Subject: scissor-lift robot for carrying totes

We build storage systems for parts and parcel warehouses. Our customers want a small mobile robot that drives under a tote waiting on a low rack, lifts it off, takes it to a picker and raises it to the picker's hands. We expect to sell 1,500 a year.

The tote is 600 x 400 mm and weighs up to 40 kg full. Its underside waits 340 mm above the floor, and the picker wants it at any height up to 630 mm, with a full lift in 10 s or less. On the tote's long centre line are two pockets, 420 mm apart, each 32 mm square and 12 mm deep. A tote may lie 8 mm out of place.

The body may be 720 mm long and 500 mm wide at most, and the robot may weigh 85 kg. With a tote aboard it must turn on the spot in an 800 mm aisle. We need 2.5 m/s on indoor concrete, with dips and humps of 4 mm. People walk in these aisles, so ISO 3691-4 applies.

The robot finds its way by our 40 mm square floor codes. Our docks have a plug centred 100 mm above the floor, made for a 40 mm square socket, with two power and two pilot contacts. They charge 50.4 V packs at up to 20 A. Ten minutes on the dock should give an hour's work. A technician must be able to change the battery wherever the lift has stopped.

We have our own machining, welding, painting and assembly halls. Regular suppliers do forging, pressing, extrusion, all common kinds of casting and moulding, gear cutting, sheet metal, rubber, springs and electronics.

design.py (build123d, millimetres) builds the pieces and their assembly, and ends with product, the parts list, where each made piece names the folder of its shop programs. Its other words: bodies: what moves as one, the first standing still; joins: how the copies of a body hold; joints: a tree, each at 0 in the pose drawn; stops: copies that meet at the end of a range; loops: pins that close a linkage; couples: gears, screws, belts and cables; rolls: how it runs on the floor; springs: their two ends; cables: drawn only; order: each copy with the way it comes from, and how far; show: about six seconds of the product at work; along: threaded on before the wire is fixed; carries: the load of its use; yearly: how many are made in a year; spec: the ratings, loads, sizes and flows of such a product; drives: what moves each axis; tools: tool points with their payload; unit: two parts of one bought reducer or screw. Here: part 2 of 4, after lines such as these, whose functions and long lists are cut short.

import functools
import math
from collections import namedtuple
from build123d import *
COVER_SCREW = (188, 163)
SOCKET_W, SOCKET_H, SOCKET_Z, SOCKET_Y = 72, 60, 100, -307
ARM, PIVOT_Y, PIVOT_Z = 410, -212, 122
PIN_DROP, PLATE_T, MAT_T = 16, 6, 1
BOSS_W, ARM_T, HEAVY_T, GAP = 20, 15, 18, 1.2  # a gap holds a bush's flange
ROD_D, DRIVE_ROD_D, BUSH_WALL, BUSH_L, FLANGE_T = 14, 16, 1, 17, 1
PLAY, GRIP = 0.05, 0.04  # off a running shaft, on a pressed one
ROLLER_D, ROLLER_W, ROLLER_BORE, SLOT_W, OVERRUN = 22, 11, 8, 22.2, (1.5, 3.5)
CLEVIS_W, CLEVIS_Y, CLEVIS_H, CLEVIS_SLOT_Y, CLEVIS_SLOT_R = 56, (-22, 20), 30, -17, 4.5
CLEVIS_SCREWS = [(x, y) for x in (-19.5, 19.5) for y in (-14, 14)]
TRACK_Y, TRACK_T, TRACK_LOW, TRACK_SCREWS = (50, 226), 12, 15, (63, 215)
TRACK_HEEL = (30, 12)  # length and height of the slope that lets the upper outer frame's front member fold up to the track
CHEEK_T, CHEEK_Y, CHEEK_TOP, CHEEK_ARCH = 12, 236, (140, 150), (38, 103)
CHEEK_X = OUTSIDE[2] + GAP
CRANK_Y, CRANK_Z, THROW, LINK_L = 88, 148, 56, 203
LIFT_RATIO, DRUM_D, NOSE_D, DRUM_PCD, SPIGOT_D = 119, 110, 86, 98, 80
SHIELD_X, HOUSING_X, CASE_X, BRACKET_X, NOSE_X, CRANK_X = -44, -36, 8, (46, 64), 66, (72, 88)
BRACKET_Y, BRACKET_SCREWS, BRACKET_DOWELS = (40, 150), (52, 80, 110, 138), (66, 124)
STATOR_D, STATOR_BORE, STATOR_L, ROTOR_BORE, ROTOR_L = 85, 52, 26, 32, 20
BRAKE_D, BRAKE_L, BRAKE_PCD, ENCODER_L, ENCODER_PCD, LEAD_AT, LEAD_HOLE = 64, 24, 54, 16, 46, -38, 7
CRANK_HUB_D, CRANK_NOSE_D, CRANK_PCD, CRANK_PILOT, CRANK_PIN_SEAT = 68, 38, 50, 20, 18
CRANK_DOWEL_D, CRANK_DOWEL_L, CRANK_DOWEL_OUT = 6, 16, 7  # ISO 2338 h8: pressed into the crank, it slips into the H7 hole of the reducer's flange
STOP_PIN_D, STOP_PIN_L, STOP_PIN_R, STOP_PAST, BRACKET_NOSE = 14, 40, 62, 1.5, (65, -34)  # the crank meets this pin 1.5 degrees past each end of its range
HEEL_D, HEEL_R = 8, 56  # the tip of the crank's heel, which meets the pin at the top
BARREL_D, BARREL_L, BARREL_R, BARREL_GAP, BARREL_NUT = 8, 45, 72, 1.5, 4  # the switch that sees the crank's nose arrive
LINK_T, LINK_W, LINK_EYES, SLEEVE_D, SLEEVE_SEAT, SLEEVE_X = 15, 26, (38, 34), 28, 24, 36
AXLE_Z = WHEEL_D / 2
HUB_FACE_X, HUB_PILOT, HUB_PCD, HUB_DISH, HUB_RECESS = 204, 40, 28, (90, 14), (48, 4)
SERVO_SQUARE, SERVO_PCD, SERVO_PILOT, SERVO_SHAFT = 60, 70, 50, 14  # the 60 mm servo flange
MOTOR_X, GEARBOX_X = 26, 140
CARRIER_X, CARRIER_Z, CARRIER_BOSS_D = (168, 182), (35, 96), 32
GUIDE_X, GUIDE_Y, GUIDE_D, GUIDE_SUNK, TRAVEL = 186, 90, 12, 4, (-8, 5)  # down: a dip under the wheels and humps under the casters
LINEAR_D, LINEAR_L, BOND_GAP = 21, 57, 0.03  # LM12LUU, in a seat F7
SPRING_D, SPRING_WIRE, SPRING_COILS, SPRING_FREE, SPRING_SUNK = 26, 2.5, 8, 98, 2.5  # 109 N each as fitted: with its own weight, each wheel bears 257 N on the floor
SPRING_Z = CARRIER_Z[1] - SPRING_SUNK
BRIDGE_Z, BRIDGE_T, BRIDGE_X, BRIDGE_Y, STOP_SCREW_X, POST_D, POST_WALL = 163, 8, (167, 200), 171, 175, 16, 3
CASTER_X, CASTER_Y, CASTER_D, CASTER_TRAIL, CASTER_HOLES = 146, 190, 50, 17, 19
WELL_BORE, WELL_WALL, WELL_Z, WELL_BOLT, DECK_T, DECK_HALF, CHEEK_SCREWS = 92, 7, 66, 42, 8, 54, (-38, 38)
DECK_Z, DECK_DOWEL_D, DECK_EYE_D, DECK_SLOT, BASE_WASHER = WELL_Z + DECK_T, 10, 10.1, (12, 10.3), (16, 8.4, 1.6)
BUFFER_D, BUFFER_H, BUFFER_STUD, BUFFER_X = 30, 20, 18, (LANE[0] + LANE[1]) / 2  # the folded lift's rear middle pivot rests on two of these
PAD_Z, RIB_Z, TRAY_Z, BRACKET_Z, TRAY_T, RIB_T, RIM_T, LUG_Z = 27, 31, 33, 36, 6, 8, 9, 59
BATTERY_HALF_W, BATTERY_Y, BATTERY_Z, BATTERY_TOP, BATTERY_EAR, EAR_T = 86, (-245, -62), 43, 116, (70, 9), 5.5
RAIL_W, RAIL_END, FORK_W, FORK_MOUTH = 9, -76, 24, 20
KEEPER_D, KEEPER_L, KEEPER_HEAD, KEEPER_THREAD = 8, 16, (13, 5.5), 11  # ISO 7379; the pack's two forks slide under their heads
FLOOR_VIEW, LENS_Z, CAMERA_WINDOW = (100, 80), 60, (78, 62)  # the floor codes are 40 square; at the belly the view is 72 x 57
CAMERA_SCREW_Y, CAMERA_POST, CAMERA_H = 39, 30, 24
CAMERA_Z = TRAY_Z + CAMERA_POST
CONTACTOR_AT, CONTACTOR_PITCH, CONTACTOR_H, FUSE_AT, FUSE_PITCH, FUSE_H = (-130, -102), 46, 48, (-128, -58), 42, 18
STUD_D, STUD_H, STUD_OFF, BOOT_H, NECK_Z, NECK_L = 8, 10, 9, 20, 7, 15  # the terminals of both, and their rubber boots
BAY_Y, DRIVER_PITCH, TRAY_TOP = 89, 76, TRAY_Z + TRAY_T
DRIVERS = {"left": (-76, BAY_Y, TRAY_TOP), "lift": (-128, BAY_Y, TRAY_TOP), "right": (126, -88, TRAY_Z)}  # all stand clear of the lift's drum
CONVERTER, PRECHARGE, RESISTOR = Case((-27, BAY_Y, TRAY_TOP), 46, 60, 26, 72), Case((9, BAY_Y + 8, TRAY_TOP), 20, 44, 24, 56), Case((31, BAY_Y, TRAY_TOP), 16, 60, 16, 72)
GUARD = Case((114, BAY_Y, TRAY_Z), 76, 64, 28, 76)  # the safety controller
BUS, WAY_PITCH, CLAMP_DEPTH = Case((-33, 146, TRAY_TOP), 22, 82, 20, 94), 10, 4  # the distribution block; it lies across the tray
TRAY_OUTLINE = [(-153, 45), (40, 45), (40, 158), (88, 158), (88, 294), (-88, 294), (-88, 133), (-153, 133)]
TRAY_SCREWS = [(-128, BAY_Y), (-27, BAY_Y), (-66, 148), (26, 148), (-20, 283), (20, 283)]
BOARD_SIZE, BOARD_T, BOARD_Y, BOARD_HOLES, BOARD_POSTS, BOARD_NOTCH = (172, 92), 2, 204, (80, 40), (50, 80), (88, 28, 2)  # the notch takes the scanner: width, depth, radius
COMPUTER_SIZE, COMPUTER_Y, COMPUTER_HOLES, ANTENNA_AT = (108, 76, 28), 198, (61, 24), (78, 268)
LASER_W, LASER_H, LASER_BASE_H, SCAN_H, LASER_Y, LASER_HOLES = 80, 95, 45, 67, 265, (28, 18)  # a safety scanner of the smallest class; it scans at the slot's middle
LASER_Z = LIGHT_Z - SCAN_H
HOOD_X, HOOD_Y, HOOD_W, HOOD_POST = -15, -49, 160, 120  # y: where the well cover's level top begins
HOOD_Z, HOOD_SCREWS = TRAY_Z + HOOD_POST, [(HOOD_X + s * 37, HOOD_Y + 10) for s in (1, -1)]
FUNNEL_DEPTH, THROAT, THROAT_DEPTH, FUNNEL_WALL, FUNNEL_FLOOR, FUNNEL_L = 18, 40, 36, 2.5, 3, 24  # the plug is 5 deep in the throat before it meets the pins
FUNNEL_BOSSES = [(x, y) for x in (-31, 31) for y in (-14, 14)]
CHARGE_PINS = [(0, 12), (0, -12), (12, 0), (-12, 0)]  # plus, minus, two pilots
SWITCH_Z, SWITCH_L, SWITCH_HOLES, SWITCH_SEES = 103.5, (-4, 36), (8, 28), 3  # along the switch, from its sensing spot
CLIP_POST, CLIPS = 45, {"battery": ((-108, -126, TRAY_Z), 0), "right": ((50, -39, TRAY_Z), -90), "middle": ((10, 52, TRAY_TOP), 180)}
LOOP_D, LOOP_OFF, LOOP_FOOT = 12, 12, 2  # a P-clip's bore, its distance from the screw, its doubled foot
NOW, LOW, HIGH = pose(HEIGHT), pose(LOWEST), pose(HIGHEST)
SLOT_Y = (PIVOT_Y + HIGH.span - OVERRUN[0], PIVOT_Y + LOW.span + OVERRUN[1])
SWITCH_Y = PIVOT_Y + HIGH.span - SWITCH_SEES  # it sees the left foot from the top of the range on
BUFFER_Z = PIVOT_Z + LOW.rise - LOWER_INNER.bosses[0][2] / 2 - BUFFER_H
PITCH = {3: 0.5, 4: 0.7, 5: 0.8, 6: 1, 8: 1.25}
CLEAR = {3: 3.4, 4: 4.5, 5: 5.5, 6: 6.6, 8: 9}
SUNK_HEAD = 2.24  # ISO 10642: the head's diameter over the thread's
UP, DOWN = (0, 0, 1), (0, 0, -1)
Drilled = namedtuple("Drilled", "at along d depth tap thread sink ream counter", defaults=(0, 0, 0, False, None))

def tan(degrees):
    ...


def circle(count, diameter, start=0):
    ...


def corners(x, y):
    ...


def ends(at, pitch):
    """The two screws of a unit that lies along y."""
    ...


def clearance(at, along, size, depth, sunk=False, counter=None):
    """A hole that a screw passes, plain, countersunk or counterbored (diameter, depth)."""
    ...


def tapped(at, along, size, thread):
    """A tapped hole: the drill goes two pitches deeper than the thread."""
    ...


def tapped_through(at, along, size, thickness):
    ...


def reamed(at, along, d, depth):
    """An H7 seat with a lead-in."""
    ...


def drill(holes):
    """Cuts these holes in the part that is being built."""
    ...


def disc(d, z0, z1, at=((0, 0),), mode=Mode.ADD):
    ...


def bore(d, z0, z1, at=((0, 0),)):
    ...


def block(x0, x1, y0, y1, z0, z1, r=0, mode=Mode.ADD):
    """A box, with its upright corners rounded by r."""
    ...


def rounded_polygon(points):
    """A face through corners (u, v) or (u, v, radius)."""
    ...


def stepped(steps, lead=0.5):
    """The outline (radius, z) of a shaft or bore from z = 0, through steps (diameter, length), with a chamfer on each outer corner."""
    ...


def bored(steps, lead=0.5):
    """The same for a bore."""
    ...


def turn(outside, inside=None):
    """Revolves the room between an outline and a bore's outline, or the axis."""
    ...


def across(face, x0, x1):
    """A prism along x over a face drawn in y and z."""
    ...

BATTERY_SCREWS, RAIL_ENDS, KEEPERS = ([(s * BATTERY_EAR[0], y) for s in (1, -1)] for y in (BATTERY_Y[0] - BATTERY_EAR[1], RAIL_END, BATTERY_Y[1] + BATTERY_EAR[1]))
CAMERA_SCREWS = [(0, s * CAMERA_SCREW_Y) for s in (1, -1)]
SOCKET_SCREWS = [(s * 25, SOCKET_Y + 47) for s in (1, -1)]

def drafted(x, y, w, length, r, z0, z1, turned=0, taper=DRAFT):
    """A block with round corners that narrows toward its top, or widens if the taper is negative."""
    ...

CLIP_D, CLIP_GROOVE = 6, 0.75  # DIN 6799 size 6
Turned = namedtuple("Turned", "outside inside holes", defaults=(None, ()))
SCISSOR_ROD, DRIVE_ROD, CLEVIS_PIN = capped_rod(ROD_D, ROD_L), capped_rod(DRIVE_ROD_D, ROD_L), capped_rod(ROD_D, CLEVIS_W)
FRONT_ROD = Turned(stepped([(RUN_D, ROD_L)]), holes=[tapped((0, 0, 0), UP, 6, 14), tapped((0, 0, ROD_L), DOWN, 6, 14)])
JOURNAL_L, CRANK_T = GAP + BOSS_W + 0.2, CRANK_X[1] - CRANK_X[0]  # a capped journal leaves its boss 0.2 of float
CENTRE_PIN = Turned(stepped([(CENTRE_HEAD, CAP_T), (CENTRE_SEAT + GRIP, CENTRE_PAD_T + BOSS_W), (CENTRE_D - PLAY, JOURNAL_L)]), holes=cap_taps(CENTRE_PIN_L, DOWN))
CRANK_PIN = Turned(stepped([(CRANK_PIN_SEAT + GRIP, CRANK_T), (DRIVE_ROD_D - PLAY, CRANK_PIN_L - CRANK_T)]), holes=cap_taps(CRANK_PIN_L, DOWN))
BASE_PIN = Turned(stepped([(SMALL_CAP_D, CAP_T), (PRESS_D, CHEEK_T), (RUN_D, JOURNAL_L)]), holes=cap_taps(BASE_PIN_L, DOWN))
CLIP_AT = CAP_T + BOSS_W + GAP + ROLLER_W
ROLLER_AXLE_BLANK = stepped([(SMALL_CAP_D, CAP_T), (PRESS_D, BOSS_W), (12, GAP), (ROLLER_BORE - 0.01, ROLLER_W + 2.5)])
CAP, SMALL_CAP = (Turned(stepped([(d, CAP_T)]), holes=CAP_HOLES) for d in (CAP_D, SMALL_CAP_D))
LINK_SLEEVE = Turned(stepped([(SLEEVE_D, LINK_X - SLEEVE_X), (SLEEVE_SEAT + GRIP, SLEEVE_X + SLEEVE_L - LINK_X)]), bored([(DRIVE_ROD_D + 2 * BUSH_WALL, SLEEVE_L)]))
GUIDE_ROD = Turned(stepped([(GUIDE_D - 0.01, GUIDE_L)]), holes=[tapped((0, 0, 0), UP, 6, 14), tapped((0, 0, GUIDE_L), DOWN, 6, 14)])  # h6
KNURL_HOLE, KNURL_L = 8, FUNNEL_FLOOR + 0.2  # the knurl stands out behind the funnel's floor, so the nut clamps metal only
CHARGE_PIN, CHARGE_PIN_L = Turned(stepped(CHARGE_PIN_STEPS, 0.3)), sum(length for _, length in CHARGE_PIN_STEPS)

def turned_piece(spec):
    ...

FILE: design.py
def make_scissor_rod():
    return turned_piece(SCISSOR_ROD)


def make_front_rod():
    return turned_piece(FRONT_ROD)


def make_drive_rod():
    return turned_piece(DRIVE_ROD)


def make_clevis_pin():
    return turned_piece(CLEVIS_PIN)


def make_centre_pin():
    return turned_piece(CENTRE_PIN)


def make_crank_pin():
    return turned_piece(CRANK_PIN)


def make_base_pin():
    return turned_piece(BASE_PIN)


def make_cap():
    return turned_piece(CAP)


def make_small_cap():
    return turned_piece(SMALL_CAP)


def make_link_sleeve():
    return turned_piece(LINK_SLEEVE)


def make_guide_rod():
    return turned_piece(GUIDE_ROD)


def make_charge_pin():
    return turned_piece(CHARGE_PIN)


def make_roller_axle():
    with BuildPart() as part:
        turn(ROLLER_AXLE_BLANK)
        bore(ROLLER_BORE + 1, CLIP_AT, CLIP_AT + CLIP_GROOVE)
        disc(CLIP_D, CLIP_AT, CLIP_AT + CLIP_GROOVE)
    return part.part


# ================================================================ under the plate: z = 0 is the face that bears on it, and z points down
CLEVIS_GAP = BOSS_W + 2 * GAP
CLEVIS_TAPS = [tapped((x, y, 0), UP, 5, 12) for x, y in CLEVIS_SCREWS]
CLEVIS_BORE = [reamed((CLEVIS_W / 2, 0, PIN_DROP), (-1, 0, 0), ROD_D, CLEVIS_W + 2)]


def clevis_plan():
    half, (back, front) = CLEVIS_W / 2, CLEVIS_Y
    return rounded_polygon([(-half, back, 2), (half, back, 2), (half, front, 2), (CLEVIS_GAP / 2, front, 1), (CLEVIS_GAP / 2, CLEVIS_SLOT_Y, CLEVIS_SLOT_R),
                            (-CLEVIS_GAP / 2, CLEVIS_SLOT_Y, CLEVIS_SLOT_R), (-CLEVIS_GAP / 2, front, 1), (-half, front, 2)])


def make_clevis():
    with BuildPart() as part:
        extrude(clevis_plan(), CLEVIS_H, UP)
        drill(CLEVIS_TAPS + CLEVIS_BORE)
    return part.part


def roller_slot(z, less=0):
    with BuildSketch() as shape:
        with Locations((sum(SLOT_Y) / 2, z)):
            SlotCenterToCenter(SLOT_Y[1] - SLOT_Y[0] - (SLOT_W - ROLLER_D), SLOT_W - 2 * less)
    return shape.sketch.face()


# The plates that stand on edge are drawn flat: x is the robot's y, y its z, and z its x.
TRACK_TAPS = [tapped((y, PIN_DROP, TRACK_T / 2), (0, -1, 0), 5, 12) for y in TRACK_SCREWS]


def track_plan():
    (rear, front), (run, rise) = TRACK_Y, TRACK_HEEL
    plan = rounded_polygon([(rear, rise - TRACK_LOW, 3), (rear + run, -TRACK_LOW, 15), (front, -TRACK_LOW, 5), (front, PIN_DROP), (rear, PIN_DROP)])
    return (plan - roller_slot(0)).face()


def make_top_track():
    with BuildPart() as part:
        extrude(track_plan(), TRACK_T, UP)
        drill(TRACK_TAPS)
    return part.part


# ================================================================ lift base
SWITCH_SCREWS = [(SWITCH_Y + along, SWITCH_Z) for along in SWITCH_HOLES]
CHEEK_FACE_HOLES = [reamed((PIVOT_Y, PIVOT_Z, CHEEK_T), DOWN, ROD_D, CHEEK_T + 2), *(tapped_through((y, z, CHEEK_T), DOWN, 3, CHEEK_T) for y, z in SWITCH_SCREWS)]
CHEEK_FOOT_HOLES = [*(tapped((s * CASTER_Y + y, DECK_Z, CHEEK_T / 2), (0, 1, 0), 6, 15) for s in (1, -1) for y in CHEEK_SCREWS),
                    *(reamed((s * CASTER_Y, DECK_Z, CHEEK_T / 2), (0, 1, 0), 6, 11) for s in (1, -1))]


def cheek_plan(less=0):
    """A side beam that ties the base pivot to the rollers' slot, over the wheel's gearbox."""
    (half, crown), (rear, front), foot = CHEEK_ARCH, CHEEK_TOP, DECK_Z - less
    plan = rounded_polygon([(-CHEEK_Y, foot), (-half, foot), (-half, crown, 6), (half, crown, 6), (half, foot), (CHEEK_Y, foot),
                            (CHEEK_Y, front, 16), (60, front, 10), (40, rear, 10), (-CHEEK_Y, rear, 16)])
    return (plan - roller_slot(PIVOT_Z, less)).face()


def make_cheek():
    with BuildPart() as part:
        extrude(cheek_plan(), CHEEK_T, UP)
        drill(CHEEK_FACE_HOLES + CHEEK_FOOT_HOLES)
    return part.part


CHEEK_OFF = CHEEK_X + CHEEK_T / 2 - CASTER_X
# One plate serves all four corners. Inboard it has a reamed hole and a slot: either takes a dowel or passes an M8 screw.
DECK_BOLTS = [clearance((WELL_BOLT, s * WELL_BOLT, DECK_T), DOWN, 8, DECK_T + 1) for s in (1, -1)]
DECK_HOLES = [*(tapped_through((x, y, 0), UP, 5, DECK_T) for x, y in corners(CASTER_HOLES, CASTER_HOLES)), *(clearance((CHEEK_OFF, y, 0), UP, 6, DECK_T + 1, sunk=True) for y in CHEEK_SCREWS),
              reamed((-WELL_BOLT, WELL_BOLT, 0), UP, DECK_EYE_D, DECK_T + 2), reamed((CHEEK_OFF, 0, DECK_T), DOWN, 6, DECK_T + 2),
              *(clearance((BUFFER_X - CASTER_X, s * (PIVOT_Y + CASTER_Y), 0), UP, 8, DECK_T + 1, sunk=True) for s in (1, -1))]


def deck_plan():
    with BuildSketch() as plan:
        RectangleRounded(2 * DECK_HALF, 2 * DECK_HALF, DECK_HALF - WELL_BOLT)
        with Locations((-WELL_BOLT, -WELL_BOLT)):
            SlotOverall(*DECK_SLOT, rotation=90, mode=Mode.SUBTRACT)
    return plan.sketch.face()


def make_caster_plate():
    with BuildPart() as part:
        extrude(deck_plan(), DECK_T, UP)
        drill(DECK_BOLTS + DECK_HOLES)
    return part.part


# ================================================================ lift drive: z is the robot's x, about the crank's axis
BRACKET_T, HOUSING_L, SHIELD_T = BRACKET_X[1] - BRACKET_X[0], CASE_X - HOUSING_X, HOUSING_X - SHIELD_X
REDUCER_SCREWS, TIE_SCREWS, CRANK_SCREWS = circle(8, DRUM_PCD, 22.5), circle(4, DRUM_PCD, 45), circle(6, CRANK_PCD, 30)
BRAKE_SCREWS, ENCODER_SCREWS, CRANK_DOWEL = circle(3, BRAKE_PCD, 90), circle(2, ENCODER_PCD), (-CRANK_PCD / 2, 0)
BRACKET_FOOT = BRACKET_Z - CRANK_Z
CRANK_FLANK = math.degrees(math.acos((CRANK_HUB_D - CRANK_NOSE_D) / 2 / THROW))  # the way that its flank faces, from its arm
HEEL_FLANK = math.degrees(math.acos((CRANK_HUB_D - HEEL_D) / 2 / HEEL_R))  # the same for its heel
STOP_FLANK = math.degrees(math.acos((CRANK_HUB_D + STOP_PIN_D) / 2 / STOP_PIN_R))  # and for either flank as it meets the pin, from the pin
STOP_PIN_ANGLE = LOW.crank + STOP_PAST + CRANK_FLANK - STOP_FLANK
STOP_PIN_AT = circle(1, 2 * STOP_PIN_R, STOP_PIN_ANGLE)[0]
HEEL_AT = circle(1, 2 * HEEL_R, STOP_PIN_ANGLE - STOP_FLANK + HEEL_FLANK - (HIGH.crank - STOP_PAST))[0]
BARREL_AT = circle(1, 2 * BARREL_R, LOW.crank + math.degrees(math.acos((BARREL_R ** 2 + THROW ** 2 - CRANK_NOSE_D ** 2 / 4) / (2 * BARREL_R * THROW))))[0]
BRACKET_FACE_HOLES = [*(clearance((x, y, 0), UP, 5, BRACKET_T + 1) for x, y in REDUCER_SCREWS), reamed((*STOP_PIN_AT, 0), UP, STOP_PIN_D, BRACKET_T + 2),
                      clearance((*BARREL_AT, 0), UP, BARREL_D, BRACKET_T + 1)]
BRACKET_FOOT_HOLES = [*(tapped((y - CRANK_Y, BRACKET_FOOT, BRACKET_T / 2), (0, 1, 0), 8, 20) for y in BRACKET_SCREWS),
                      *(reamed((y - CRANK_Y, BRACKET_FOOT, BRACKET_T / 2), (0, 1, 0), 6, 12) for y in BRACKET_DOWELS)]


def hull(*rounds):
    """The outline round two circles (x, y, diameter)."""
    (x0, y0, d0), (x1, y1, d1) = rounds
    base, spread = math.atan2(y1 - y0, x1 - x0), math.acos((d0 - d1) / 2 / math.hypot(x1 - x0, y1 - y0))
    on = lambda x, y, d, a: (x + d / 2 * math.cos(base + a), y + d / 2 * math.sin(base + a))
    with BuildSketch() as shape:
        with BuildLine():
            first = ThreePointArc(*(on(x0, y0, d0, a) for a in (spread, math.pi, -spread)))
            second = ThreePointArc(*(on(x1, y1, d1, a) for a in (-spread, 0, spread)))
            Line(first @ 1, second @ 0)
            Line(second @ 1, first @ 0)
        make_face()
    return shape.sketch.face()


def bracket_plan(less=0):
    rear, front = (y - CRANK_Y for y in BRACKET_Y)
    with BuildSketch() as plan:
        with BuildLine():
            top = ThreePointArc((DRUM_D / 2, 0), (0, DRUM_D / 2), (-DRUM_D / 2, 0))
            Polyline(top @ 1, (rear, -60), (rear, BRACKET_FOOT - less), (front, BRACKET_FOOT - less), BRACKET_NOSE, top @ 0)
        make_face()
        Circle(NOSE_D / 2 - less, mode=Mode.SUBTRACT)
    return plan.sketch.face()


def make_actuator_bracket():
    with BuildPart() as part:
        extrude(bracket_plan(), BRACKET_T, UP)
        chamfer([e for e in part.edges().filter_by(GeomType.CIRCLE) if abs(e.radius - NOSE_D / 2) < 0.01 and e.center().Z < 0.1], 0.5)
        drill(BRACKET_FACE_HOLES + BRACKET_FOOT_HOLES)
    return part.part


MOTOR_HOUSING = Turned(stepped([(DRUM_D, HOUSING_L)], 1), bored([(STATOR_D, -HOUSING_X), (SPIGOT_D, CASE_X)]), [clearance((x, y, HOUSING_L), DOWN, 5, HOUSING_L + 1) for x, y in TIE_SCREWS])
BEARING_X, BEARING = -40, (15, 32, 9)  # 6002: bore, outside, width
SHIELD_L = BEARING_X + BEARING[2] - SHIELD_X
END_SHIELD = Turned(stepped([(DRUM_D, SHIELD_T), (STATOR_D - PLAY, SHIELD_L - SHIELD_T)]), bored([(27, BEARING_X - SHIELD_X), (BEARING[1] - 0.01, BEARING[2])]),
                    [*(clearance((x, y, 0), UP, 5, SHIELD_T + 1) for x, y in TIE_SCREWS), *(tapped_through((x, y, 0), UP, 4, SHIELD_L) for x, y in BRAKE_SCREWS),
                     Drilled((0, LEAD_AT, 0), UP, LEAD_HOLE, SHIELD_L + 1)])
BRAKE_X, ROTOR_X = SHIELD_X - BRAKE_L, -(STATOR_L + ROTOR_L) / 2
SHAFT_X, INPUT_L, END_FLOAT = BRAKE_X - ENCODER_L + 2, 22, 0.4  # the float keeps the tie screws from loading the bearings
BRAKE_HUB_X, RING_D, RING_GROOVE = (SHIELD_X - 16, SHIELD_X - 1), 11.5, 1.1  # the hub lies between a shoulder and a ring DIN 471 12 x 1
SHAFT_STEPS = [(5.99, BRAKE_X + 2 - SHAFT_X), (11.98, BRAKE_HUB_X[1] - BRAKE_X - 2), (14.5, BEARING_X - BRAKE_HUB_X[1]), (BEARING[0] + 0.01, BEARING[2]), (19, ROTOR_X - BEARING_X - BEARING[2]),
               (ROTOR_BORE - 0.04, ROTOR_L), (36, 3), (19, CASE_X - END_FLOAT - ROTOR_X - ROTOR_L - 3), (13.98, INPUT_L + END_FLOAT)]
RING_AT = BRAKE_HUB_X[0] - RING_GROOVE - SHAFT_X
Key = namedtuple("Key", "x width length shaft")  # DIN 6885 A
INPUT_KEY, BRAKE_KEY = Key(CASE_X + 12, 5, 14, 14), Key(SHIELD_X - 9, 4, 10, 12)


def make_motor_housing():
    return turned_piece(MOTOR_HOUSING)


def make_end_shield():
    return turned_piece(END_SHIELD)


def key_shape(key, less=0):
    """A key in a shaft along z; it looks toward +y."""
    with BuildPart() as part:
        with BuildSketch(Plane((0, key.shaft / 2 - key.width * 0.6, 0), x_dir=(0, 0, 1), z_dir=(0, 1, 0))):
            SlotOverall(key.length, key.width - less)
        extrude(amount=key.width)
    return part.part


def key_seat(key):
    return key_shape(key, 0.03)  # P9


def make_rotor_shaft():
    with BuildPart() as part:
        turn(stepped(SHAFT_STEPS))
        bore(BRAKE_KEY.shaft + 1, RING_AT, RING_AT + RING_GROOVE)
        disc(RING_D, RING_AT, RING_AT + RING_GROOVE)
        add([Pos(Z=key.x - SHAFT_X) * key_seat(key) for key in (INPUT_KEY, BRAKE_KEY)], mode=Mode.SUBTRACT)
    return part.part


CRANK_DOWEL_SEAT = CRANK_DOWEL_D - GRIP
CRANK_LEAD_IN = reamed((*CRANK_DOWEL, 0), UP, CRANK_DOWEL_SEAT, 1)  # the dowel goes in from the inner face
CRANK_HOLES = [*(clearance((x, y, CRANK_T), DOWN, 6, CRANK_T + 1, counter=(11, 6.5)) for x, y in CRANK_SCREWS), reamed((*CRANK_DOWEL, CRANK_T), DOWN, CRANK_DOWEL_SEAT, CRANK_T + 2),
               reamed((0, 0, CRANK_T), DOWN, CRANK_PILOT, CRANK_T + 2), reamed((THROW, 0, CRANK_T), DOWN, CRANK_PIN_SEAT, CRANK_T + 2)]


def crank_plan():
    """An arm and a heel on one hub: each ends an overrun on the stop pin, which spares the frames."""
    with BuildSketch() as plan:
        add([hull((0, 0, CRANK_HUB_D), tip) for tip in ((THROW, 0, CRANK_NOSE_D), (*HEEL_AT, HEEL_D))])
    return plan.sketch.face()


def make_crank():
    with BuildPart() as part:
        extrude(crank_plan(), CRANK_T, UP)
        drill([*CRANK_HOLES, CRANK_LEAD_IN])
    return part.part


LINK_HOLES = [reamed((0, 0, LINK_T), DOWN, SLEEVE_SEAT, LINK_T + 2), reamed((LINK_L, 0, LINK_T), DOWN, DRIVE_ROD_D + 2 * BUSH_WALL, LINK_T + 2)]


def link_plan():
    with BuildSketch() as plan:
        Rectangle(LINK_L, LINK_W, align=(Align.MIN, Align.CENTER))
        for x, d in zip((0, LINK_L), LINK_EYES):
            with Locations((x, 0)):
                Circle(d / 2)
        fillet([v for v in plan.vertices() if abs(abs(v.Y) - LINK_W / 2) < 0.01], 20)
    return plan.sketch.face()


def make_link():
    with BuildPart() as part:
        extrude(link_plan(), LINK_T, UP)
        drill(LINK_HOLES)
    return part.part


# ================================================================ suspension; drawn for the right side
SERVO_SCREWS = circle(4, SERVO_PCD, 45)
CARRIER_H, CARRIER_T = CARRIER_Z[1] - CARRIER_Z[0], CARRIER_X[1] - CARRIER_X[0]
CARRIER_EYES, SPRING_SEAT_D = [(GUIDE_X, s * GUIDE_Y) for s in (1, -1)], SPRING_D + 1
CARRIER_SEATS = [reamed((x, y, CARRIER_H - SPRING_SUNK), DOWN, LINEAR_D + BOND_GAP, LINEAR_L) for x, y in CARRIER_EYES]  # each bearing stands on a shoulder
CARRIER_ROD_HOLES = [Drilled(seat.at, DOWN, GUIDE_D + 2, CARRIER_H - 1) for seat in CARRIER_SEATS]
CARRIER_HOLES = [clearance((CARRIER_X[0], y, AXLE_Z - CARRIER_Z[0] + z), (1, 0, 0), 5, CARRIER_T + 1) for y, z in SERVO_SCREWS]


def carrier_plan():
    """A plate for the gearbox, with an eye for a linear bearing at each end."""
    back, face = CARRIER_X
    out, near, far = GUIDE_X + CARRIER_BOSS_D / 2, GUIDE_Y - CARRIER_BOSS_D / 2, GUIDE_Y + CARRIER_BOSS_D / 2
    half = [(face, near, 8.5), (out, near, 11), (out, far, 11), (back, far, 11)]
    return rounded_polygon([*half, *((x, -y, r) for x, y, r in half[::-1])])


def make_carrier():
    with BuildPart() as part:
        extrude(carrier_plan(), CARRIER_H, UP)
        add(Solid.make_cylinder(SERVO_PILOT / 2, CARRIER_T, Plane((CARRIER_X[0], 0, AXLE_Z - CARRIER_Z[0]), z_dir=(1, 0, 0))), mode=Mode.SUBTRACT)
        bore(SPRING_SEAT_D, CARRIER_H - SPRING_SUNK, CARRIER_H, CARRIER_EYES)
        drill(CARRIER_SEATS + CARRIER_ROD_HOLES + CARRIER_HOLES)
    return part.part


POST_AT = (CASTER_X + WELL_BOLT, CASTER_Y - WELL_BOLT)
BRIDGE_CUT = [clearance((x, s * y, BRIDGE_T), DOWN, size, BRIDGE_T + 1) for s in (1, -1) for (x, y), size in (((GUIDE_X, GUIDE_Y), 6), (POST_AT, 8))]
BRIDGE_TAPS = [tapped_through((STOP_SCREW_X, 0, BRIDGE_T), DOWN, 8, BRIDGE_T), *(tapped_through((COVER_SCREW[0], s * COVER_SCREW[1], BRIDGE_T), DOWN, 4, BRIDGE_T) for s in (1, -1))]


def bridge_plan():
    half = [(BRIDGE_X[1], BRIDGE_Y, 8), (BRIDGE_X[0] + 10, BRIDGE_Y, 8), (BRIDGE_X[0], GUIDE_Y + 20, 20)]
    return rounded_polygon([*half, *((x, -y, r) for x, y, r in half[::-1])])


def make_bridge():
    with BuildPart() as part:
        extrude(bridge_plan(), BRIDGE_T, UP)
        drill(BRIDGE_CUT + BRIDGE_TAPS)
    return part.part


def tube(outside, inside, length):
    with BuildPart() as part:
        disc(outside, 0, length)
        bore(inside, 0, length)
    return part.part


def make_bridge_post():
    return tube(POST_D, POST_D - 2 * POST_WALL, BRIDGE_Z - DECK_Z)


def make_spring():
    return tube(SPRING_D, SPRING_D - 2 * SPRING_WIRE, BRIDGE_Z - SPRING_Z)


# A strip starts at the origin along +x, its underside on z = 0. holes: leg, along it, across, diameter; window: leg, along, across, length, width.
Strip = namedtuple("Strip", "t r width legs turns holes window", defaults=(None,))
HOOD, HOOD_TOP = Strip(4, 5, HOOD_W, [16, 52, 59, 16], [-77, -13, -90], []), 2  # thick enough to lean on; and its level leg
COVER_AHEAD, COVER_BEHIND = 60, 48  # from the board's middle: the cover reaches under the rim
BOARD_COVER = Strip(2, 3, 216, [COVER_AHEAD + COVER_BEHIND, 28], [-90], [(0, COVER_AHEAD + v, u, CLEAR[4]) for u, v in corners(*BOARD_HOLES)], (0, COVER_AHEAD + 25, 68, 14, 46))  # with a vent slot
# The scanner stands on a hat section, which runs across the robot.
HAT_T, HAT_FOOT, HAT_TOP, HAT_W, HAT_HOLES = 3, 21, 76, 52, (7, 16)
HAT_HALF = HAT_TOP / 2 + 3 * HAT_T + HAT_FOOT
HAT_SIDE = LASER_Z - TRAY_TOP - 4 * HAT_T
LASER_BRACKET = Strip(HAT_T, HAT_T, HAT_W, [HAT_FOOT, HAT_SIDE, HAT_TOP, HAT_SIDE, HAT_FOOT], [90, -90, -90, 90],
                      [*((leg, u, s * HAT_HOLES[1], CLEAR[5]) for leg, u in ((0, HAT_HOLES[0]), (4, HAT_FOOT - HAT_HOLES[0])) for s in (1, -1)),  # wide for M4, as they lie across four bends
                       *((2, HAT_TOP / 2 + u, v, CLEAR[5]) for u, v in corners(*LASER_HOLES))])
SOCKET_T = 4  # it takes the dock's push
SOCKET_RISE = SOCKET_Z - PAD_Z - 2 * SOCKET_T
SOCKET_FOOT = 23
SOCKET_FOOT_Y = SOCKET_Y + FUNNEL_L + 2 * SOCKET_T + SOCKET_FOOT

SOCKET_BRACKET = Strip(SOCKET_T, SOCKET_T, 80, [SOCKET_FOOT, SOCKET_RISE + 32], [90], [*((0, SOCKET_FOOT_Y - y, x, CLEAR[5]) for x, y in SOCKET_SCREWS), *((1, SOCKET_RISE + v, u, 4) for u, v in FUNNEL_BOSSES)],
                       (1, SOCKET_RISE, 0, THROAT + 8, THROAT + 8))


def leg_planes(strip):
    """The underside of each flat leg, from where it starts."""
    planes = [Plane.XY]
    for length, angle in zip(strip.legs, strip.turns):
        centre = strip.t + strip.r if angle > 0 else -strip.r
        planes.append(Plane(planes[-1].location * Pos(length, 0, centre) * Rot(Y=-angle) * Pos(Z=-centre)))
    return planes


def bent(strip):
    planes = leg_planes(strip)
    with BuildPart() as part:
        for plane, length, angle in zip(planes, strip.legs, [*strip.turns, 0]):
            leg = rounded_polygon([(0, -strip.width / 2), (length, -strip.width / 2), (length, strip.width / 2), (0, strip.width / 2)])
            extrude(plane * leg, strip.t, plane.z_dir)
            if angle:
                end = Face.make_rect(strip.width, strip.t, Plane(plane.from_local_coords((length, 0, strip.t / 2)), x_dir=(0, 1, 0), z_dir=plane.x_dir))
                centre = plane.from_local_coords((length, 0, strip.t + strip.r if angle > 0 else -strip.r))
                revolve(end, Axis(centre, (0, -math.copysign(1, angle), 0)), abs(angle))
        drill([Drilled(tuple(planes[leg].from_local_coords((u, v, 0))), tuple(planes[leg].z_dir), d, strip.t + 0.5) for leg, u, v, d in strip.holes])
        if strip.window:
            extrude(planes[strip.window[0]] * strip_window(strip), strip.t, planes[strip.window[0]].z_dir, mode=Mode.SUBTRACT)
    return part.part


def strip_window(strip):
    _, along, aside, length, width = strip.window
    return rounded_polygon([(along + i * length / 2, aside + j * width / 2, 6) for i, j in ((1, 1), (-1, 1), (-1, -1), (1, -1))])


HOOD_PLANE = leg_planes(HOOD)[HOOD_TOP]
HOOD_HOLES = [clearance(tuple(HOOD_PLANE.from_local_coords((y - HOOD_Y, HOOD_X - x, HOOD.t))), tuple(-HOOD_PLANE.z_dir), 5, HOOD.t + 1, sunk=True) for x, y in HOOD_SCREWS]


def make_well_cover():
    """It stands on two posts of its own, clear of the battery."""
    with BuildPart() as part:
        add(bent(HOOD))
        drill(HOOD_HOLES)
    return part.part


def make_board_cover():
    return bent(BOARD_COVER)


def make_laser_bracket():
    return bent(LASER_BRACKET)


def make_socket_bracket():
    return bent(SOCKET_BRACKET)


BAY_SCREWS = [*ends(DRIVERS["left"], DRIVER_PITCH), *ends(DRIVERS["lift"], DRIVER_PITCH), *(p for case in (CONVERTER, PRECHARGE, RESISTOR) for p in ends(case.at, case.pitch))]
BUS_SCREWS = [(BUS.at[0] + s * BUS.pitch / 2, BUS.at[1]) for s in (1, -1)]
COMPUTER_SCREWS = [(x, COMPUTER_Y + y) for x, y in corners(*COMPUTER_HOLES)]
ELECTRONICS_SCREWS = BAY_SCREWS + BUS_SCREWS + COMPUTER_SCREWS
BOARD_SCREWS = [(x, BOARD_Y + y) for x, y in corners(*BOARD_HOLES)]
LASER_FEET = [(x, LASER_Y + y) for x, y in corners(HAT_HALF - HAT_HOLES[0], HAT_HOLES[1])]
ANTENNAS = [(s * ANTENNA_AT[0], ANTENNA_AT[1]) for s in (1, -1)]
TRAY_CUT = [clearance((x, y, TRAY_T), DOWN, 4, TRAY_T + 1, sunk=True) for x, y in TRAY_SCREWS]
TRAY_TAPS = [tapped_through((x, y, TRAY_T), DOWN, 4, TRAY_T) for x, y in [*ELECTRONICS_SCREWS, *BOARD_SCREWS, *LASER_FEET, *ANTENNAS, CLIPS["middle"][0][:2]]]


def tray_plan():
    return rounded_polygon([(x, y, 5) for x, y in TRAY_OUTLINE])


def make_tray():
    """It carries the electronics and takes the drivers' heat to the chassis."""
    with BuildPart() as part:
        extrude(tray_plan(), TRAY_T, UP)
        drill(TRAY_CUT + TRAY_TAPS)
    return part.part


# Sockets on the main board: x and y on it.
PLUGS = {"lift driver": (-66, -38), "release": (-51, -38), "contactor": (-36, -38), "battery": (-21, -38), "supply": (-8, -38), "precharge": (3, -38), "brake": (13, -38),
         "left driver": (29, -38), "right driver": (50, -38), "low": (68, -38), "high": (-79, -22), "computer": (-79, 0), "drive safety": (40, -22), "sensor safety": (76, -2),
         "laser": (-56, 26), "reset": (-76, 26), "left light": (-64, 39), "edge": (55, 26), "stop": (73, 26), "right light": (64, 39)}


def board_corners(inset=0):
    """The main board's outline with its notch, or a line this far inside it."""
    x, y = (size / 2 - inset for size in BOARD_SIZE)
    width, depth, r = BOARD_NOTCH
    half = [(x, -y), (x, y), (width / 2 + inset, y), (width / 2 + inset, y - depth, r)]
    return [*half, *((-p[0], *p[1:]) for p in half[::-1])]


def make_main_board():
    with BuildPart() as part:
        extrude(rounded_polygon(board_corners()), BOARD_T, UP)
        bore(4.3, 0, BOARD_T, corners(*BOARD_HOLES))
    return part.part


# ================================================================ charging socket: z runs into the robot from its mouth
def funnel_way(grow, z0, z1):
    """The funnel's inside between two depths, widened by grow: a cone, then a throat with a degree of draft."""
    def section(z):
        neck = THROAT + 2 * (THROAT_DEPTH - max(z, FUNNEL_DEPTH)) * tan(1)
        w, h = (neck + (mouth - neck) * max(1 - z / FUNNEL_DEPTH, 0) + 2 * grow for mouth in (SOCKET_W - 2, SOCKET_H - 2))
        return Pos(Z=z) * rounded_polygon([(i * w / 2, j * h / 2, 3 + grow) for i, j in ((1, 1), (-1, 1), (-1, -1), (1, -1))])
    return Solid.make_loft([section(z).outer_wire() for z in (z0, FUNNEL_DEPTH, z1)], ruled=True)


def funnel_body():
    with BuildPart() as part:
        add(drafted(0, 0, SOCKET_W + 10, SOCKET_H + 12, 6, 0, FUNNEL_WALL))
        add(funnel_way(FUNNEL_FLOOR, 1, THROAT_DEPTH + FUNNEL_FLOOR))
        add([Solid.make_cone(3.9, 3.6, FUNNEL_L - 2, Plane((x, y, 2))) for x, y in FUNNEL_BOSSES])
        add([Solid.make_cone(1.28, 1.44, FUNNEL_L - 8, Plane((x, y, 8))) - funnel_way(FUNNEL_WALL, 1, THROAT_DEPTH) for x, y in FUNNEL_BOSSES], mode=Mode.SUBTRACT)
    return part.part


def funnel_hollow():
    with BuildPart() as part:
        add(funnel_way(0, -1, THROAT_DEPTH))
        disc(KNURL_HOLE, THROAT_DEPTH - 1, THROAT_DEPTH + FUNNEL_FLOOR, CHARGE_PINS)
    return part.part


def make_funnel():
    """It guides the dock's plug onto four pins."""
    with BuildPart() as part:
        add(funnel_body())
        add(funnel_hollow(), mode=Mode.SUBTRACT)
    return part.part


# ================================================================ standard parts
HEADS = {3: 5.5, 4: 7, 5: 8.5, 6: 10, 8: 13}  # ISO 4762
KEYS = {3: 2.5, 4: 3, 5: 4, 6: 5, 8: 6}


def hexagon(flats, z0, z1, mode=Mode.ADD):
    extrude(Pos(Z=z0) * rounded_polygon(circle(6, flats / math.cos(math.pi / 6))), z1 - z0, UP, mode=mode)


@functools.cache
def screw(name):
    """A screw by its standard name, its head's bearing face, or a countersunk head's top, on z = 0 and its shank toward -z."""
    kind, size = name.split()
    d, length = (float(v) for v in size.lstrip("M").split("x"))
    shank = [(d * 0.38, -length), (d / 2, -length + d * 0.12)]
    head, top, key = {"ISO4762": lambda: ([(d / 2, 0), (HEADS[d] / 2, 0), (HEADS[d] / 2, 0.9 * d), (HEADS[d] / 2 - 0.1 * d, d)], d, KEYS[d]),
                      "ISO7380": lambda: ([(d / 2, 0), (0.95 * d, 0), (0.95 * d, 0.1 * d), (0.86 * d, 0.22 * d), (0.66 * d, 0.42 * d), (0.42 * d, 0.55 * d)], 0.55 * d, 0.62 * d),
                      "ISO10642": lambda: ([(d / 2, -0.62 * d), (SUNK_HEAD * d / 2, 0)], 0, 0.64 * d),
                      "TAPPING": lambda: ([(d / 2, 0), (0.94 * d, 0), (0.94 * d, 0.48 * d), (0.64 * d, 0.82 * d)], 0.82 * d, 0.6 * d)}[kind]()
    with BuildPart() as part:
        turn(shank + head)
        hexagon(key, top - 0.42 * d, top, Mode.SUBTRACT)
    return part.part


def stop_screw():
    """ISO 4017 M8 x 70, threaded to its head."""
    with BuildPart() as part:
        turn([(3.4, -70), (4, -69.4), (4, 0)])
        hexagon(13, 0, 5.3)
    return part.part


def nut(d, flats, height):
    with BuildPart() as part:
        hexagon(flats, 0, height)
        bore(d, 0, height)
    return part.part


STANDOFFS = {4: (7, 6), 5: (8, 8)}  # across the flats, length of the stud


def standoff(length, d=4):
    """A hexagon spacer: stud below z = 0, tapped at its top."""
    flats, stud_length = STANDOFFS[d]
    with BuildPart() as part:
        hexagon(flats, 0, length)
        disc(d, -stud_length, 0)
        bore(d, length - 10, length)
    return part.part


def standoff_threads(length, d=4):
    return [male(d, 0, -STANDOFFS[d][1]), female(d, length, length - 10)]


def shoulder_screw():
    """Its shoulder stands on z = 0."""
    head_d, head_h = KEEPER_HEAD
    with BuildPart() as part:
        turn(stepped([(KEEPER_D, KEEPER_L), (head_d, head_h)], 0.3))
        disc(6, -KEEPER_THREAD, 0)
        hexagon(4, KEEPER_L + 2, KEEPER_L + head_h, Mode.SUBTRACT)
    return part.part


def male(d, z0, z1, pitch=None):
    return {"male": True, "d": d, "pitch": pitch or PITCH[d], "from": [0, 0, z0], "to": [0, 0, z1]}


def female(d, z0, z1, pitch=None):
    return {**male(d, z0, z1, pitch), "male": False}


DOWEL_FITS = {"m6": 0.01, "h8": -0.01}  # ISO 2338: the middle of each class, over the nominal size


def dowel(d, length, fit="m6"):
    return turned_piece(Turned(stepped([(d + DOWEL_FITS[fit], length)], d / 10)))


BUFFER_POST_L, BUFFER_POST_TAP = BUFFER_Z - DECK_Z, 20


def buffer_post():
    """An M8 hexagon spacer, tapped at both ends."""
    with BuildPart() as part:
        hexagon(13, 0, BUFFER_POST_L)
        bore(8, 0, BUFFER_POST_TAP)
        bore(8, BUFFER_POST_L - BUFFER_POST_TAP, BUFFER_POST_L)
    return part.part


def buffer():
    """A domed rubber buffer; its stud lies under z = 0."""
    with BuildPart() as part:
        revolve(Plane.XZ * rounded_polygon([(0, 0), (BUFFER_D / 2, 0), (BUFFER_D / 2, BUFFER_H, BUFFER_D / 2 - 1), (0, BUFFER_H)]), Axis.Z)
        disc(8, -BUFFER_STUD, 0)
    return part.part


def terminal_boot():
    """It is stretched over a stud and its lugs; the wires leave by its neck."""
    with BuildPart() as part:
        turn([(8, 0), (8, STUD_H + 3), (6.5, STUD_H + 6), (6.5, BOOT_H)], [(STUD_D / 2 - 0.5, 0), (STUD_D / 2 - 0.5, STUD_H - 3), (5.3, STUD_H - 2), (5.3, BOOT_H)])
    return part.part


def angled_boot():
    """The same with a closed top; one wire leaves it level, toward +x."""
    neck = Plane((0, 0, NECK_Z), z_dir=(1, 0, 0))
    with BuildPart() as part:
        turn([(8, 0), (8, STUD_H + 3), (6, STUD_H + 5)])
        add(Solid.make_cylinder(4, NECK_L, neck))
        bore(STUD_D - 1, 0, NECK_Z - 3)
        bore(STUD_D + 3, NECK_Z - 3, STUD_H + 2)
        add(Solid.make_cylinder(2.6, NECK_L, neck), mode=Mode.SUBTRACT)
    return part.part


LUG_T, LUG_BARREL = 1, (8, 16, 2.8)  # a ring terminal's tongue; its barrel: from, to, radius


def ring_terminal():
    """Its ring lies on z = 0, and its barrel toward +x."""
    start, end, r = LUG_BARREL
    with BuildPart() as part:
        disc(10, 0, LUG_T)
        block(0, start + 2, -2, 2, 0, LUG_T)
        add(Solid.make_cylinder(r, end - start, Plane((start, 0, r), z_dir=(1, 0, 0))))
        bore(5.3, 0, LUG_T)
    return part.part


def retaining_ring():
    """DIN 471 12 x 1."""
    with BuildPart() as part:
        disc(15.2, 0, 1)
        block(5, 9, -4, 4, 0, 1, 1.5)
        bore(RING_D, 0, 1)
        bore(1.7, 0, 1, [(7.3, s * 2.3) for s in (1, -1)])
        block(0, 10, -0.7, 0.7, 0, 1, mode=Mode.SUBTRACT)
    return part.part


def bush(d):
    """ISO 3547 flanged bush: the flange lies under z = 0."""
    with BuildPart() as part:
        disc(d + 8, -FLANGE_T, 0)
        disc(d + 2 * BUSH_WALL + GRIP, 0, BUSH_L - FLANGE_T)
        bore(d, -FLANGE_T, BUSH_L)
    return part.part


def grommet():
    """A rubber bushing for the lift motor's lead: its collar lies under z = 0."""
    with BuildPart() as part:
        disc(LEAD_HOLE + 3, -1.5, 0)
        disc(LEAD_HOLE + 0.2, 0, SHIELD_L)
        bore(4.2, -1.5, SHIELD_L)
    return part.part


def p_clip():
    """A cable clip: its foot lies on z = 0, and its loop toward +x."""
    loop = Plane((LOOP_OFF, -5, LOOP_D / 2 + 1), z_dir=(0, 1, 0))
    with BuildPart() as part:
        block(-4, LOOP_OFF, -5, 5, 0, LOOP_FOOT)
        add(Solid.make_cylinder(LOOP_D / 2 + 1.2, 10, loop))
        add(Solid.make_cylinder(LOOP_D / 2, 10, loop), mode=Mode.SUBTRACT)
        split(bisect_by=Plane.XY)
        bore(CLEAR[4], 0, LOOP_FOOT)
    return part.part


def e_clip():
    with BuildPart() as part:
        disc(12, 0, 0.7)
        bore(CLIP_D, 0, 0.7)
        block(0, 7, -2.63, 2.63, 0, 0.7, mode=Mode.SUBTRACT)
    return part.part


def bearing_rings():
    """The inner and the outer ring of the 6002."""
    bore_d, outside, width = BEARING
    return tube(20.4, bore_d, width), tube(outside, 21, width)


def roller_rings():
    """A track roller: the outer ring runs on a collar of the inner one."""
    with BuildPart() as inner:
        disc(12, 0, ROLLER_W)
        disc(15, 3, ROLLER_W - 3)
        bore(ROLLER_BORE, 0, ROLLER_W)
    with BuildPart() as outer:
        turn(stepped([(ROLLER_D, ROLLER_W)], 0.4))
        bore(12.06, 0, ROLLER_W)
        bore(15.06, 2.97, ROLLER_W - 2.97)
    return inner.part, outer.part


# ================================================================ bought units; along a drive, z is the robot's x
GEARBOX_TAPS = [*(tapped((x, y, CARRIER_X[0]), DOWN, 5, 8) for x, y in SERVO_SCREWS), *(tapped((x, y, GEARBOX_X), UP, 5, 9) for x, y in SERVO_SCREWS)]
OUTPUT_TAPS = [tapped((x, y, HUB_FACE_X), DOWN, 4, 8) for x, y in circle(8, HUB_PCD)]
SERVO_KEY = Key(GEARBOX_X + 18, 5, 20, SERVO_SHAFT)
MOTOR_PLUGS = (MOTOR_X + 28, MOTOR_X + 9)  # power, encoder


def wheel_gearbox():
    """Case, output flange and input coupling of a planetary gearbox."""
    half = SERVO_SQUARE / 2 + 1
    with BuildPart() as case:
        block(-half, half, -half, half, GEARBOX_X, GEARBOX_X + 12, 4)
        disc(SERVO_SQUARE, GEARBOX_X + 12, CARRIER_X[0] - 10)
        block(-half, half, -half, half, CARRIER_X[0] - 10, CARRIER_X[0], 4)
        disc(SERVO_PILOT - 0.03, CARRIER_X[0], HUB_FACE_X - 7)
        bore(SERVO_PILOT, GEARBOX_X, GEARBOX_X + 4)
        bore(24.06, GEARBOX_X, GEARBOX_X + 36)
        bore(HUB_PILOT + 0.03, GEARBOX_X + 36, HUB_FACE_X)
        bore(45.06, 179.97, 188.03)
        drill(GEARBOX_TAPS)
    with BuildPart() as output:
        disc(HUB_PILOT - 0.03, GEARBOX_X + 36.5, HUB_FACE_X)
        disc(45, 180, 188)
        drill(OUTPUT_TAPS)
    with BuildPart() as coupling:
        disc(24, GEARBOX_X + 6, GEARBOX_X + 36)
        bore(SERVO_SHAFT, GEARBOX_X + 6, GEARBOX_X + 30)
        keyway(SERVO_KEY, GEARBOX_X + 6, GEARBOX_X + 30)
    return case.part, output.part, coupling.part


def wheel_motor():
    """Housing, with its power and encoder sockets, and rotor of a 60 mm servo motor; the brake lies inside the housing."""
    half = SERVO_SQUARE / 2
    with BuildPart() as housing:
        block(-half, half, -half, half, GEARBOX_X - 7, GEARBOX_X, 3)
        extrude(Pos(Z=MOTOR_X) * rounded_polygon([(x, y, 2) for x, y in ((half, -11), (half, 11), (11, half), (-11, half), (-half, 11), (-half, -11), (-11, -half), (11, -half))]), GEARBOX_X - 7 - MOTOR_X, UP)
        disc(SERVO_PILOT - 0.03, GEARBOX_X, GEARBOX_X + 3)
        for along in MOTOR_PLUGS:
            block(-8, 8, half, half + 13, along - 6, along + 6)
        bore(CLEAR[5], GEARBOX_X - 7, GEARBOX_X, SERVO_SCREWS)
        bore(SERVO_SHAFT + 0.06, MOTOR_X + 10, GEARBOX_X + 3)
        bore(30.06, MOTOR_X + 29.97, GEARBOX_X - 19.97)
    with BuildPart() as rotor:
        disc(SERVO_SHAFT, MOTOR_X + 12, GEARBOX_X + 30)
        disc(30, MOTOR_X + 30, GEARBOX_X - 20)
        add(Pos(Z=SERVO_KEY.x) * key_shape(SERVO_KEY))
    return housing.part, rotor.part


REDUCER_TAPS = [*(tapped((x, y, BRACKET_X[0]), DOWN, 5, 14) for x, y in REDUCER_SCREWS), *(tapped((x, y, CASE_X), UP, 5, 12) for x, y in TIE_SCREWS)]
FLANGE_TAPS = [tapped((x, y, CRANK_X[0]), DOWN, 6, 13) for x, y in CRANK_SCREWS]


def keyway(key, z0, z1):
    block(-key.width / 2, key.width / 2, 0, key.shaft / 2 + key.width * 0.4 + 0.2, z0, z1, mode=Mode.SUBTRACT)


def lift_reducer():
    """Case, output flange and hollow input shaft of a cycloidal reducer with its own output bearing."""
    floor = CASE_X + INPUT_L + 6
    with BuildPart() as case:
        disc(DRUM_D, CASE_X, BRACKET_X[0])
        disc(NOSE_D - 0.03, BRACKET_X[0], NOSE_X)
        disc(SPIGOT_D - 0.03, CASE_X - 3, CASE_X)
        bore(26.06, CASE_X - 3, floor)
        bore(32.06, CASE_X + 5.97, CASE_X + 14.03)
        bore(CRANK_HUB_D + 0.06, floor, NOSE_X)
        bore(78.06, 49.97, 60.03)
        drill(REDUCER_TAPS)
    with BuildPart() as output:
        disc(CRANK_HUB_D, floor + 0.5, CRANK_X[0])
        disc(78, 50, 60)
        disc(CRANK_PILOT - 0.02, CRANK_X[0], CRANK_X[0] + 6)
        bore(CRANK_DOWEL_D, CRANK_X[0] - 8, CRANK_X[0], [CRANK_DOWEL])
        drill(FLANGE_TAPS)
    with BuildPart() as eccentric:
        disc(26, CASE_X, floor)
        disc(32, CASE_X + 6, CASE_X + 14)
        bore(INPUT_KEY.shaft, CASE_X, floor - 3)
        keyway(INPUT_KEY, CASE_X, floor - 3)
    return case.part, output.part, eccentric.part


BRAKE_TAPS = [tapped((x, y, BRAKE_X), UP, 3, 7) for x, y in ENCODER_SCREWS]


def lift_brake():
    """Magnet body and splined hub with its friction disc."""
    with BuildPart() as body:
        disc(BRAKE_D, BRAKE_X, SHIELD_X)
        bore(22.5, BRAKE_X, SHIELD_X)
        bore(45, SHIELD_X - 7.05, SHIELD_X - 2.95)
        bore(CLEAR[4], BRAKE_X, SHIELD_X, BRAKE_SCREWS)
        drill(BRAKE_TAPS)
    with BuildPart() as hub:
        disc(22, *BRAKE_HUB_X)
        disc(44, SHIELD_X - 7, SHIELD_X - 3)
        bore(BRAKE_KEY.shaft, BRAKE_X, SHIELD_X)
        keyway(BRAKE_KEY, BRAKE_X, SHIELD_X)
    return body.part, hub.part


def lift_encoder():
    """Housing with two ears, and the hub that is clamped on the shaft."""
    with BuildPart() as housing:
        disc(38, BRAKE_X - ENCODER_L, BRAKE_X)
        block(-27, 27, -5, 5, BRAKE_X - 2, BRAKE_X, 3)
        bore(CLEAR[3], BRAKE_X - 2, BRAKE_X, ENCODER_SCREWS)
        bore(12.06, BRAKE_X - ENCODER_L + 1, BRAKE_X)
        bore(26.06, BRAKE_X - 9.03, BRAKE_X - 6.97)
    with BuildPart() as hub:
        disc(12, BRAKE_X - 13, BRAKE_X - 1)
        disc(26, BRAKE_X - 9, BRAKE_X - 7)
        bore(6, BRAKE_X - 13, BRAKE_X)
    return housing.part, hub.part


def caster():
    """Top plate, fork and wheel of a swivel caster, standing on z = 0; the wheel is drawn about its own axis."""
    with BuildPart() as top:
        block(-25, 25, -25, 25, WELL_Z - 3, WELL_Z, 4)
        disc(40, WELL_Z - 7, WELL_Z - 3)
        disc(12, WELL_Z - 12, WELL_Z - 7)
        disc(24, WELL_Z - 13.5, WELL_Z - 11.06)
        bore(CLEAR[5], WELL_Z - 3, WELL_Z, corners(CASTER_HOLES, CASTER_HOLES))
    leg = rounded_polygon([(15, WELL_Z - 10), (-15, WELL_Z - 10), (-CASTER_TRAIL - 9, CASTER_D / 2 - 8, 6), (-CASTER_TRAIL + 7, CASTER_D / 2 - 8, 6)])
    with BuildPart() as fork:
        disc(42, WELL_Z - 11, WELL_Z - 7.02)
        add([across(leg, s * 11.5, s * 14) for s in (1, -1)])
        add(Solid.make_cylinder(4, 26, Plane((-13, -CASTER_TRAIL, CASTER_D / 2), z_dir=(1, 0, 0))))
        bore(12.06, WELL_Z - 12, WELL_Z)
    with BuildPart() as wheel:
        Cylinder(CASTER_D / 2, 20)
        fillet(wheel.edges().filter_by(GeomType.CIRCLE), 3)
        Cylinder(9, 22.8)
        Cylinder(4.03, 25, mode=Mode.SUBTRACT)
    return top.part, fork.part, wheel.part


BATTERY_PLUG, CHARGE_PLUG, SIGNAL_PLUG, PLUG_H = (-56, -196), (0, -226), (-64, -226), 8  # sockets on its top, all behind the lift's cross member
POWER_PLUG = (32, 20, 14)


def battery_fork():
    """An ear that is open toward the front, with a flared mouth; drawn about its keeper."""
    slot, back = KEEPER_D / 2 + 0.3, BATTERY_EAR[1] + 1
    half = [(FORK_W / 2, -back), (FORK_W / 2, 9), (FORK_MOUTH / 2, 9), (slot, 2), (slot, -slot - 1.5, 3)]
    return rounded_polygon([*half, *((-p[0], *p[1:]) for p in half[::-1])])


def battery():
    """Two forks hold its front down, and two screws at the rear fix it."""
    height, (plug_x, plug_y), (plug_w, plug_l, plug_h) = BATTERY_TOP - BATTERY_Z, BATTERY_PLUG, POWER_PLUG
    with BuildPart() as part:
        block(-BATTERY_HALF_W, BATTERY_HALF_W, *BATTERY_Y, 0, height, 4)
        for x, y in BATTERY_SCREWS:
            block(x - 9, x + 9, y - 9, y + BATTERY_EAR[1] + 3, 0, EAR_T, 2)
        bore(CLEAR[6], 0, EAR_T, BATTERY_SCREWS)
        for x, y in KEEPERS:
            extrude(Pos(x, y) * battery_fork(), EAR_T, UP)
        block(plug_x - plug_w / 2, plug_x + plug_w / 2, plug_y - plug_l / 2, plug_y + plug_l / 2, height, height + plug_h, 2)
        for (x, y), half in ((CHARGE_PLUG, 18), (SIGNAL_PLUG, 10)):
            block(x - half, x + half, y - 7, y + 7, height, height + PLUG_H, 2)
    return part.part


def flanged_box(w, length, height, screws, reach=6):
    """A unit's case on a 3 mm foot plate, with M4 holes."""
    x, y = (max(abs(p[k]) for p in screws) + reach for k in (0, 1))
    with BuildPart() as part:
        block(-max(x, w / 2), max(x, w / 2), -max(y, length / 2), max(y, length / 2), 0, 3, 2)
        block(-w / 2, w / 2, -length / 2, length / 2, 3, height, 2)
        bore(CLEAR[4], 0, 3, screws)
    return part.part


def plain_case(case):
    return flanged_box(case.w, case.length, case.height, ends((0, 0), case.pitch))


GUARD_SOCKETS = {"drive safety": (19, 23), "sensor safety": (19, 5)}  # on its top, outboard of the crank's sweep


def safety_controller():
    with BuildPart() as part:
        add(plain_case(GUARD))
        for x, y in GUARD_SOCKETS.values():
            block(x - 13, x + 13, y - 5, y + 5, GUARD.height, GUARD.height + PLUG_H)
    return part.part


# The block has two rows of eight spring clamps on three bars. Each wire has a clamp of its own: its row, and its place from the left.
WAYS = {"plus": (1, {"lift": 0, "left": 1, "in": 2, "right": 3, "precharge": 4}), "live": (1, {"in": 5, "converter": 6, "precharge": 7}),
        "minus": (-1, {"lift": 0, "left": 1, "in": 2, "right": 4, "converter": 7})}


def clamp_at(row, place):
    return (place - 3.5) * WAY_PITCH, row * WAY_PITCH / 2


def distribution_block():
    """Finger-safe; the wires go in from above."""
    with BuildPart() as part:
        add(Rot(Z=90) * plain_case(BUS))
        bore(5.6, BUS.height - CLAMP_DEPTH, BUS.height, [clamp_at(row, place) for row in (1, -1) for place in range(8)])
    return part.part


SOCKETS = {"motor": (-11, -23), "encoder": (11, -23), "supply": (-11, 23), "control": (11, 23)}  # on top of every servo driver
DRIVER_H, POLE_PITCH = 26, 7.62  # the supply plug takes one wire of 6 mm2 a pole


def servo_driver():
    with BuildPart() as part:
        add(flanged_box(46, 64, DRIVER_H, ends((0, 0), DRIVER_PITCH)))
        for x, y in SOCKETS.values():
            block(x - 9, x + 9, y - 5, y + 5, DRIVER_H, DRIVER_H + PLUG_H)
    return part.part


def contactor():
    with BuildPart() as part:
        block(-10, 10, -29, 29, 0, 3, 4)
        disc(36, 0, CONTACTOR_H)
        disc(STUD_D, CONTACTOR_H, CONTACTOR_H + STUD_H, [(STUD_OFF, 0), (-STUD_OFF, 0)])
        bore(CLEAR[4], 0, 3, ends((0, 0), CONTACTOR_PITCH))
    return part.part


def fuse_holder():
    with BuildPart() as part:
        add(flanged_box(32, 18, FUSE_H, [(s * FUSE_PITCH / 2, 0) for s in (1, -1)], 5))
        disc(STUD_D, FUSE_H, FUSE_H + STUD_H, [(STUD_OFF, 0), (-STUD_OFF, 0)])
    return part.part


def code_camera():
    """It hangs over the chassis's window by two ears, on z = 0; its wide-angle lens stands proud of the ring light."""
    face = LENS_Z - CAMERA_Z
    with BuildPart() as part:
        block(-7, 7, -CAMERA_SCREW_Y - 5, CAMERA_SCREW_Y + 5, 0, 3, 4)
        block(-20, 20, -22, 22, 0, CAMERA_H, 3)
        disc(38, face + 1, 0)
        bore(18, face, 0)
        disc(14, face, 0)
        bore(CLEAR[4], 0, 3, CAMERA_SCREWS)
    return part.part


LASER_TAPS = [tapped((x, y, 0), UP, 5, 9) for x, y in corners(*LASER_HOLES)]


def laser_scanner():
    """It stands on z = 0; the beam leaves the conical window under its lid."""
    half = LASER_W / 2
    with BuildPart() as part:
        block(-half, half, -half, half, 0, LASER_BASE_H, 10)
        turn([(half - 12, LASER_BASE_H), (half - 3, LASER_H - 10), (half - 1, LASER_H - 10), (half - 1, LASER_H - 2), (half - 3, LASER_H)])
        drill(LASER_TAPS)
    return part.part


def antenna():
    with BuildPart() as part:
        turn([(2, -5), (2, 0), (8, 0), (8, 10), (5, 14), (4, 88), (3, 90)])
    return part.part


def limit_switch():
    """An inductive switch, 8 x 8 x 40, that senses the frame's aluminium boss 1.5 above its upper face."""
    with BuildPart() as part:
        block(*SWITCH_L, -4, 4, 0, 8)
        bore(CLEAR[3], 0, 8, [(along, 0) for along in SWITCH_HOLES])
    return part.part


def crank_switch():
    """A threaded inductive switch; its sensing face lies on z = 0, and its nuts set the gap."""
    with BuildPart() as part:
        turn([(BARREL_D / 2 - 0.5, -BARREL_L), (BARREL_D / 2, 0.5 - BARREL_L), (BARREL_D / 2, 0)])
    return part.part


BUTTON_PITCH, BUTTON_DEPTH = {22: 1.5, 16: 1, 12: 0.75}, {22: 26, 16: 26, 12: 18}
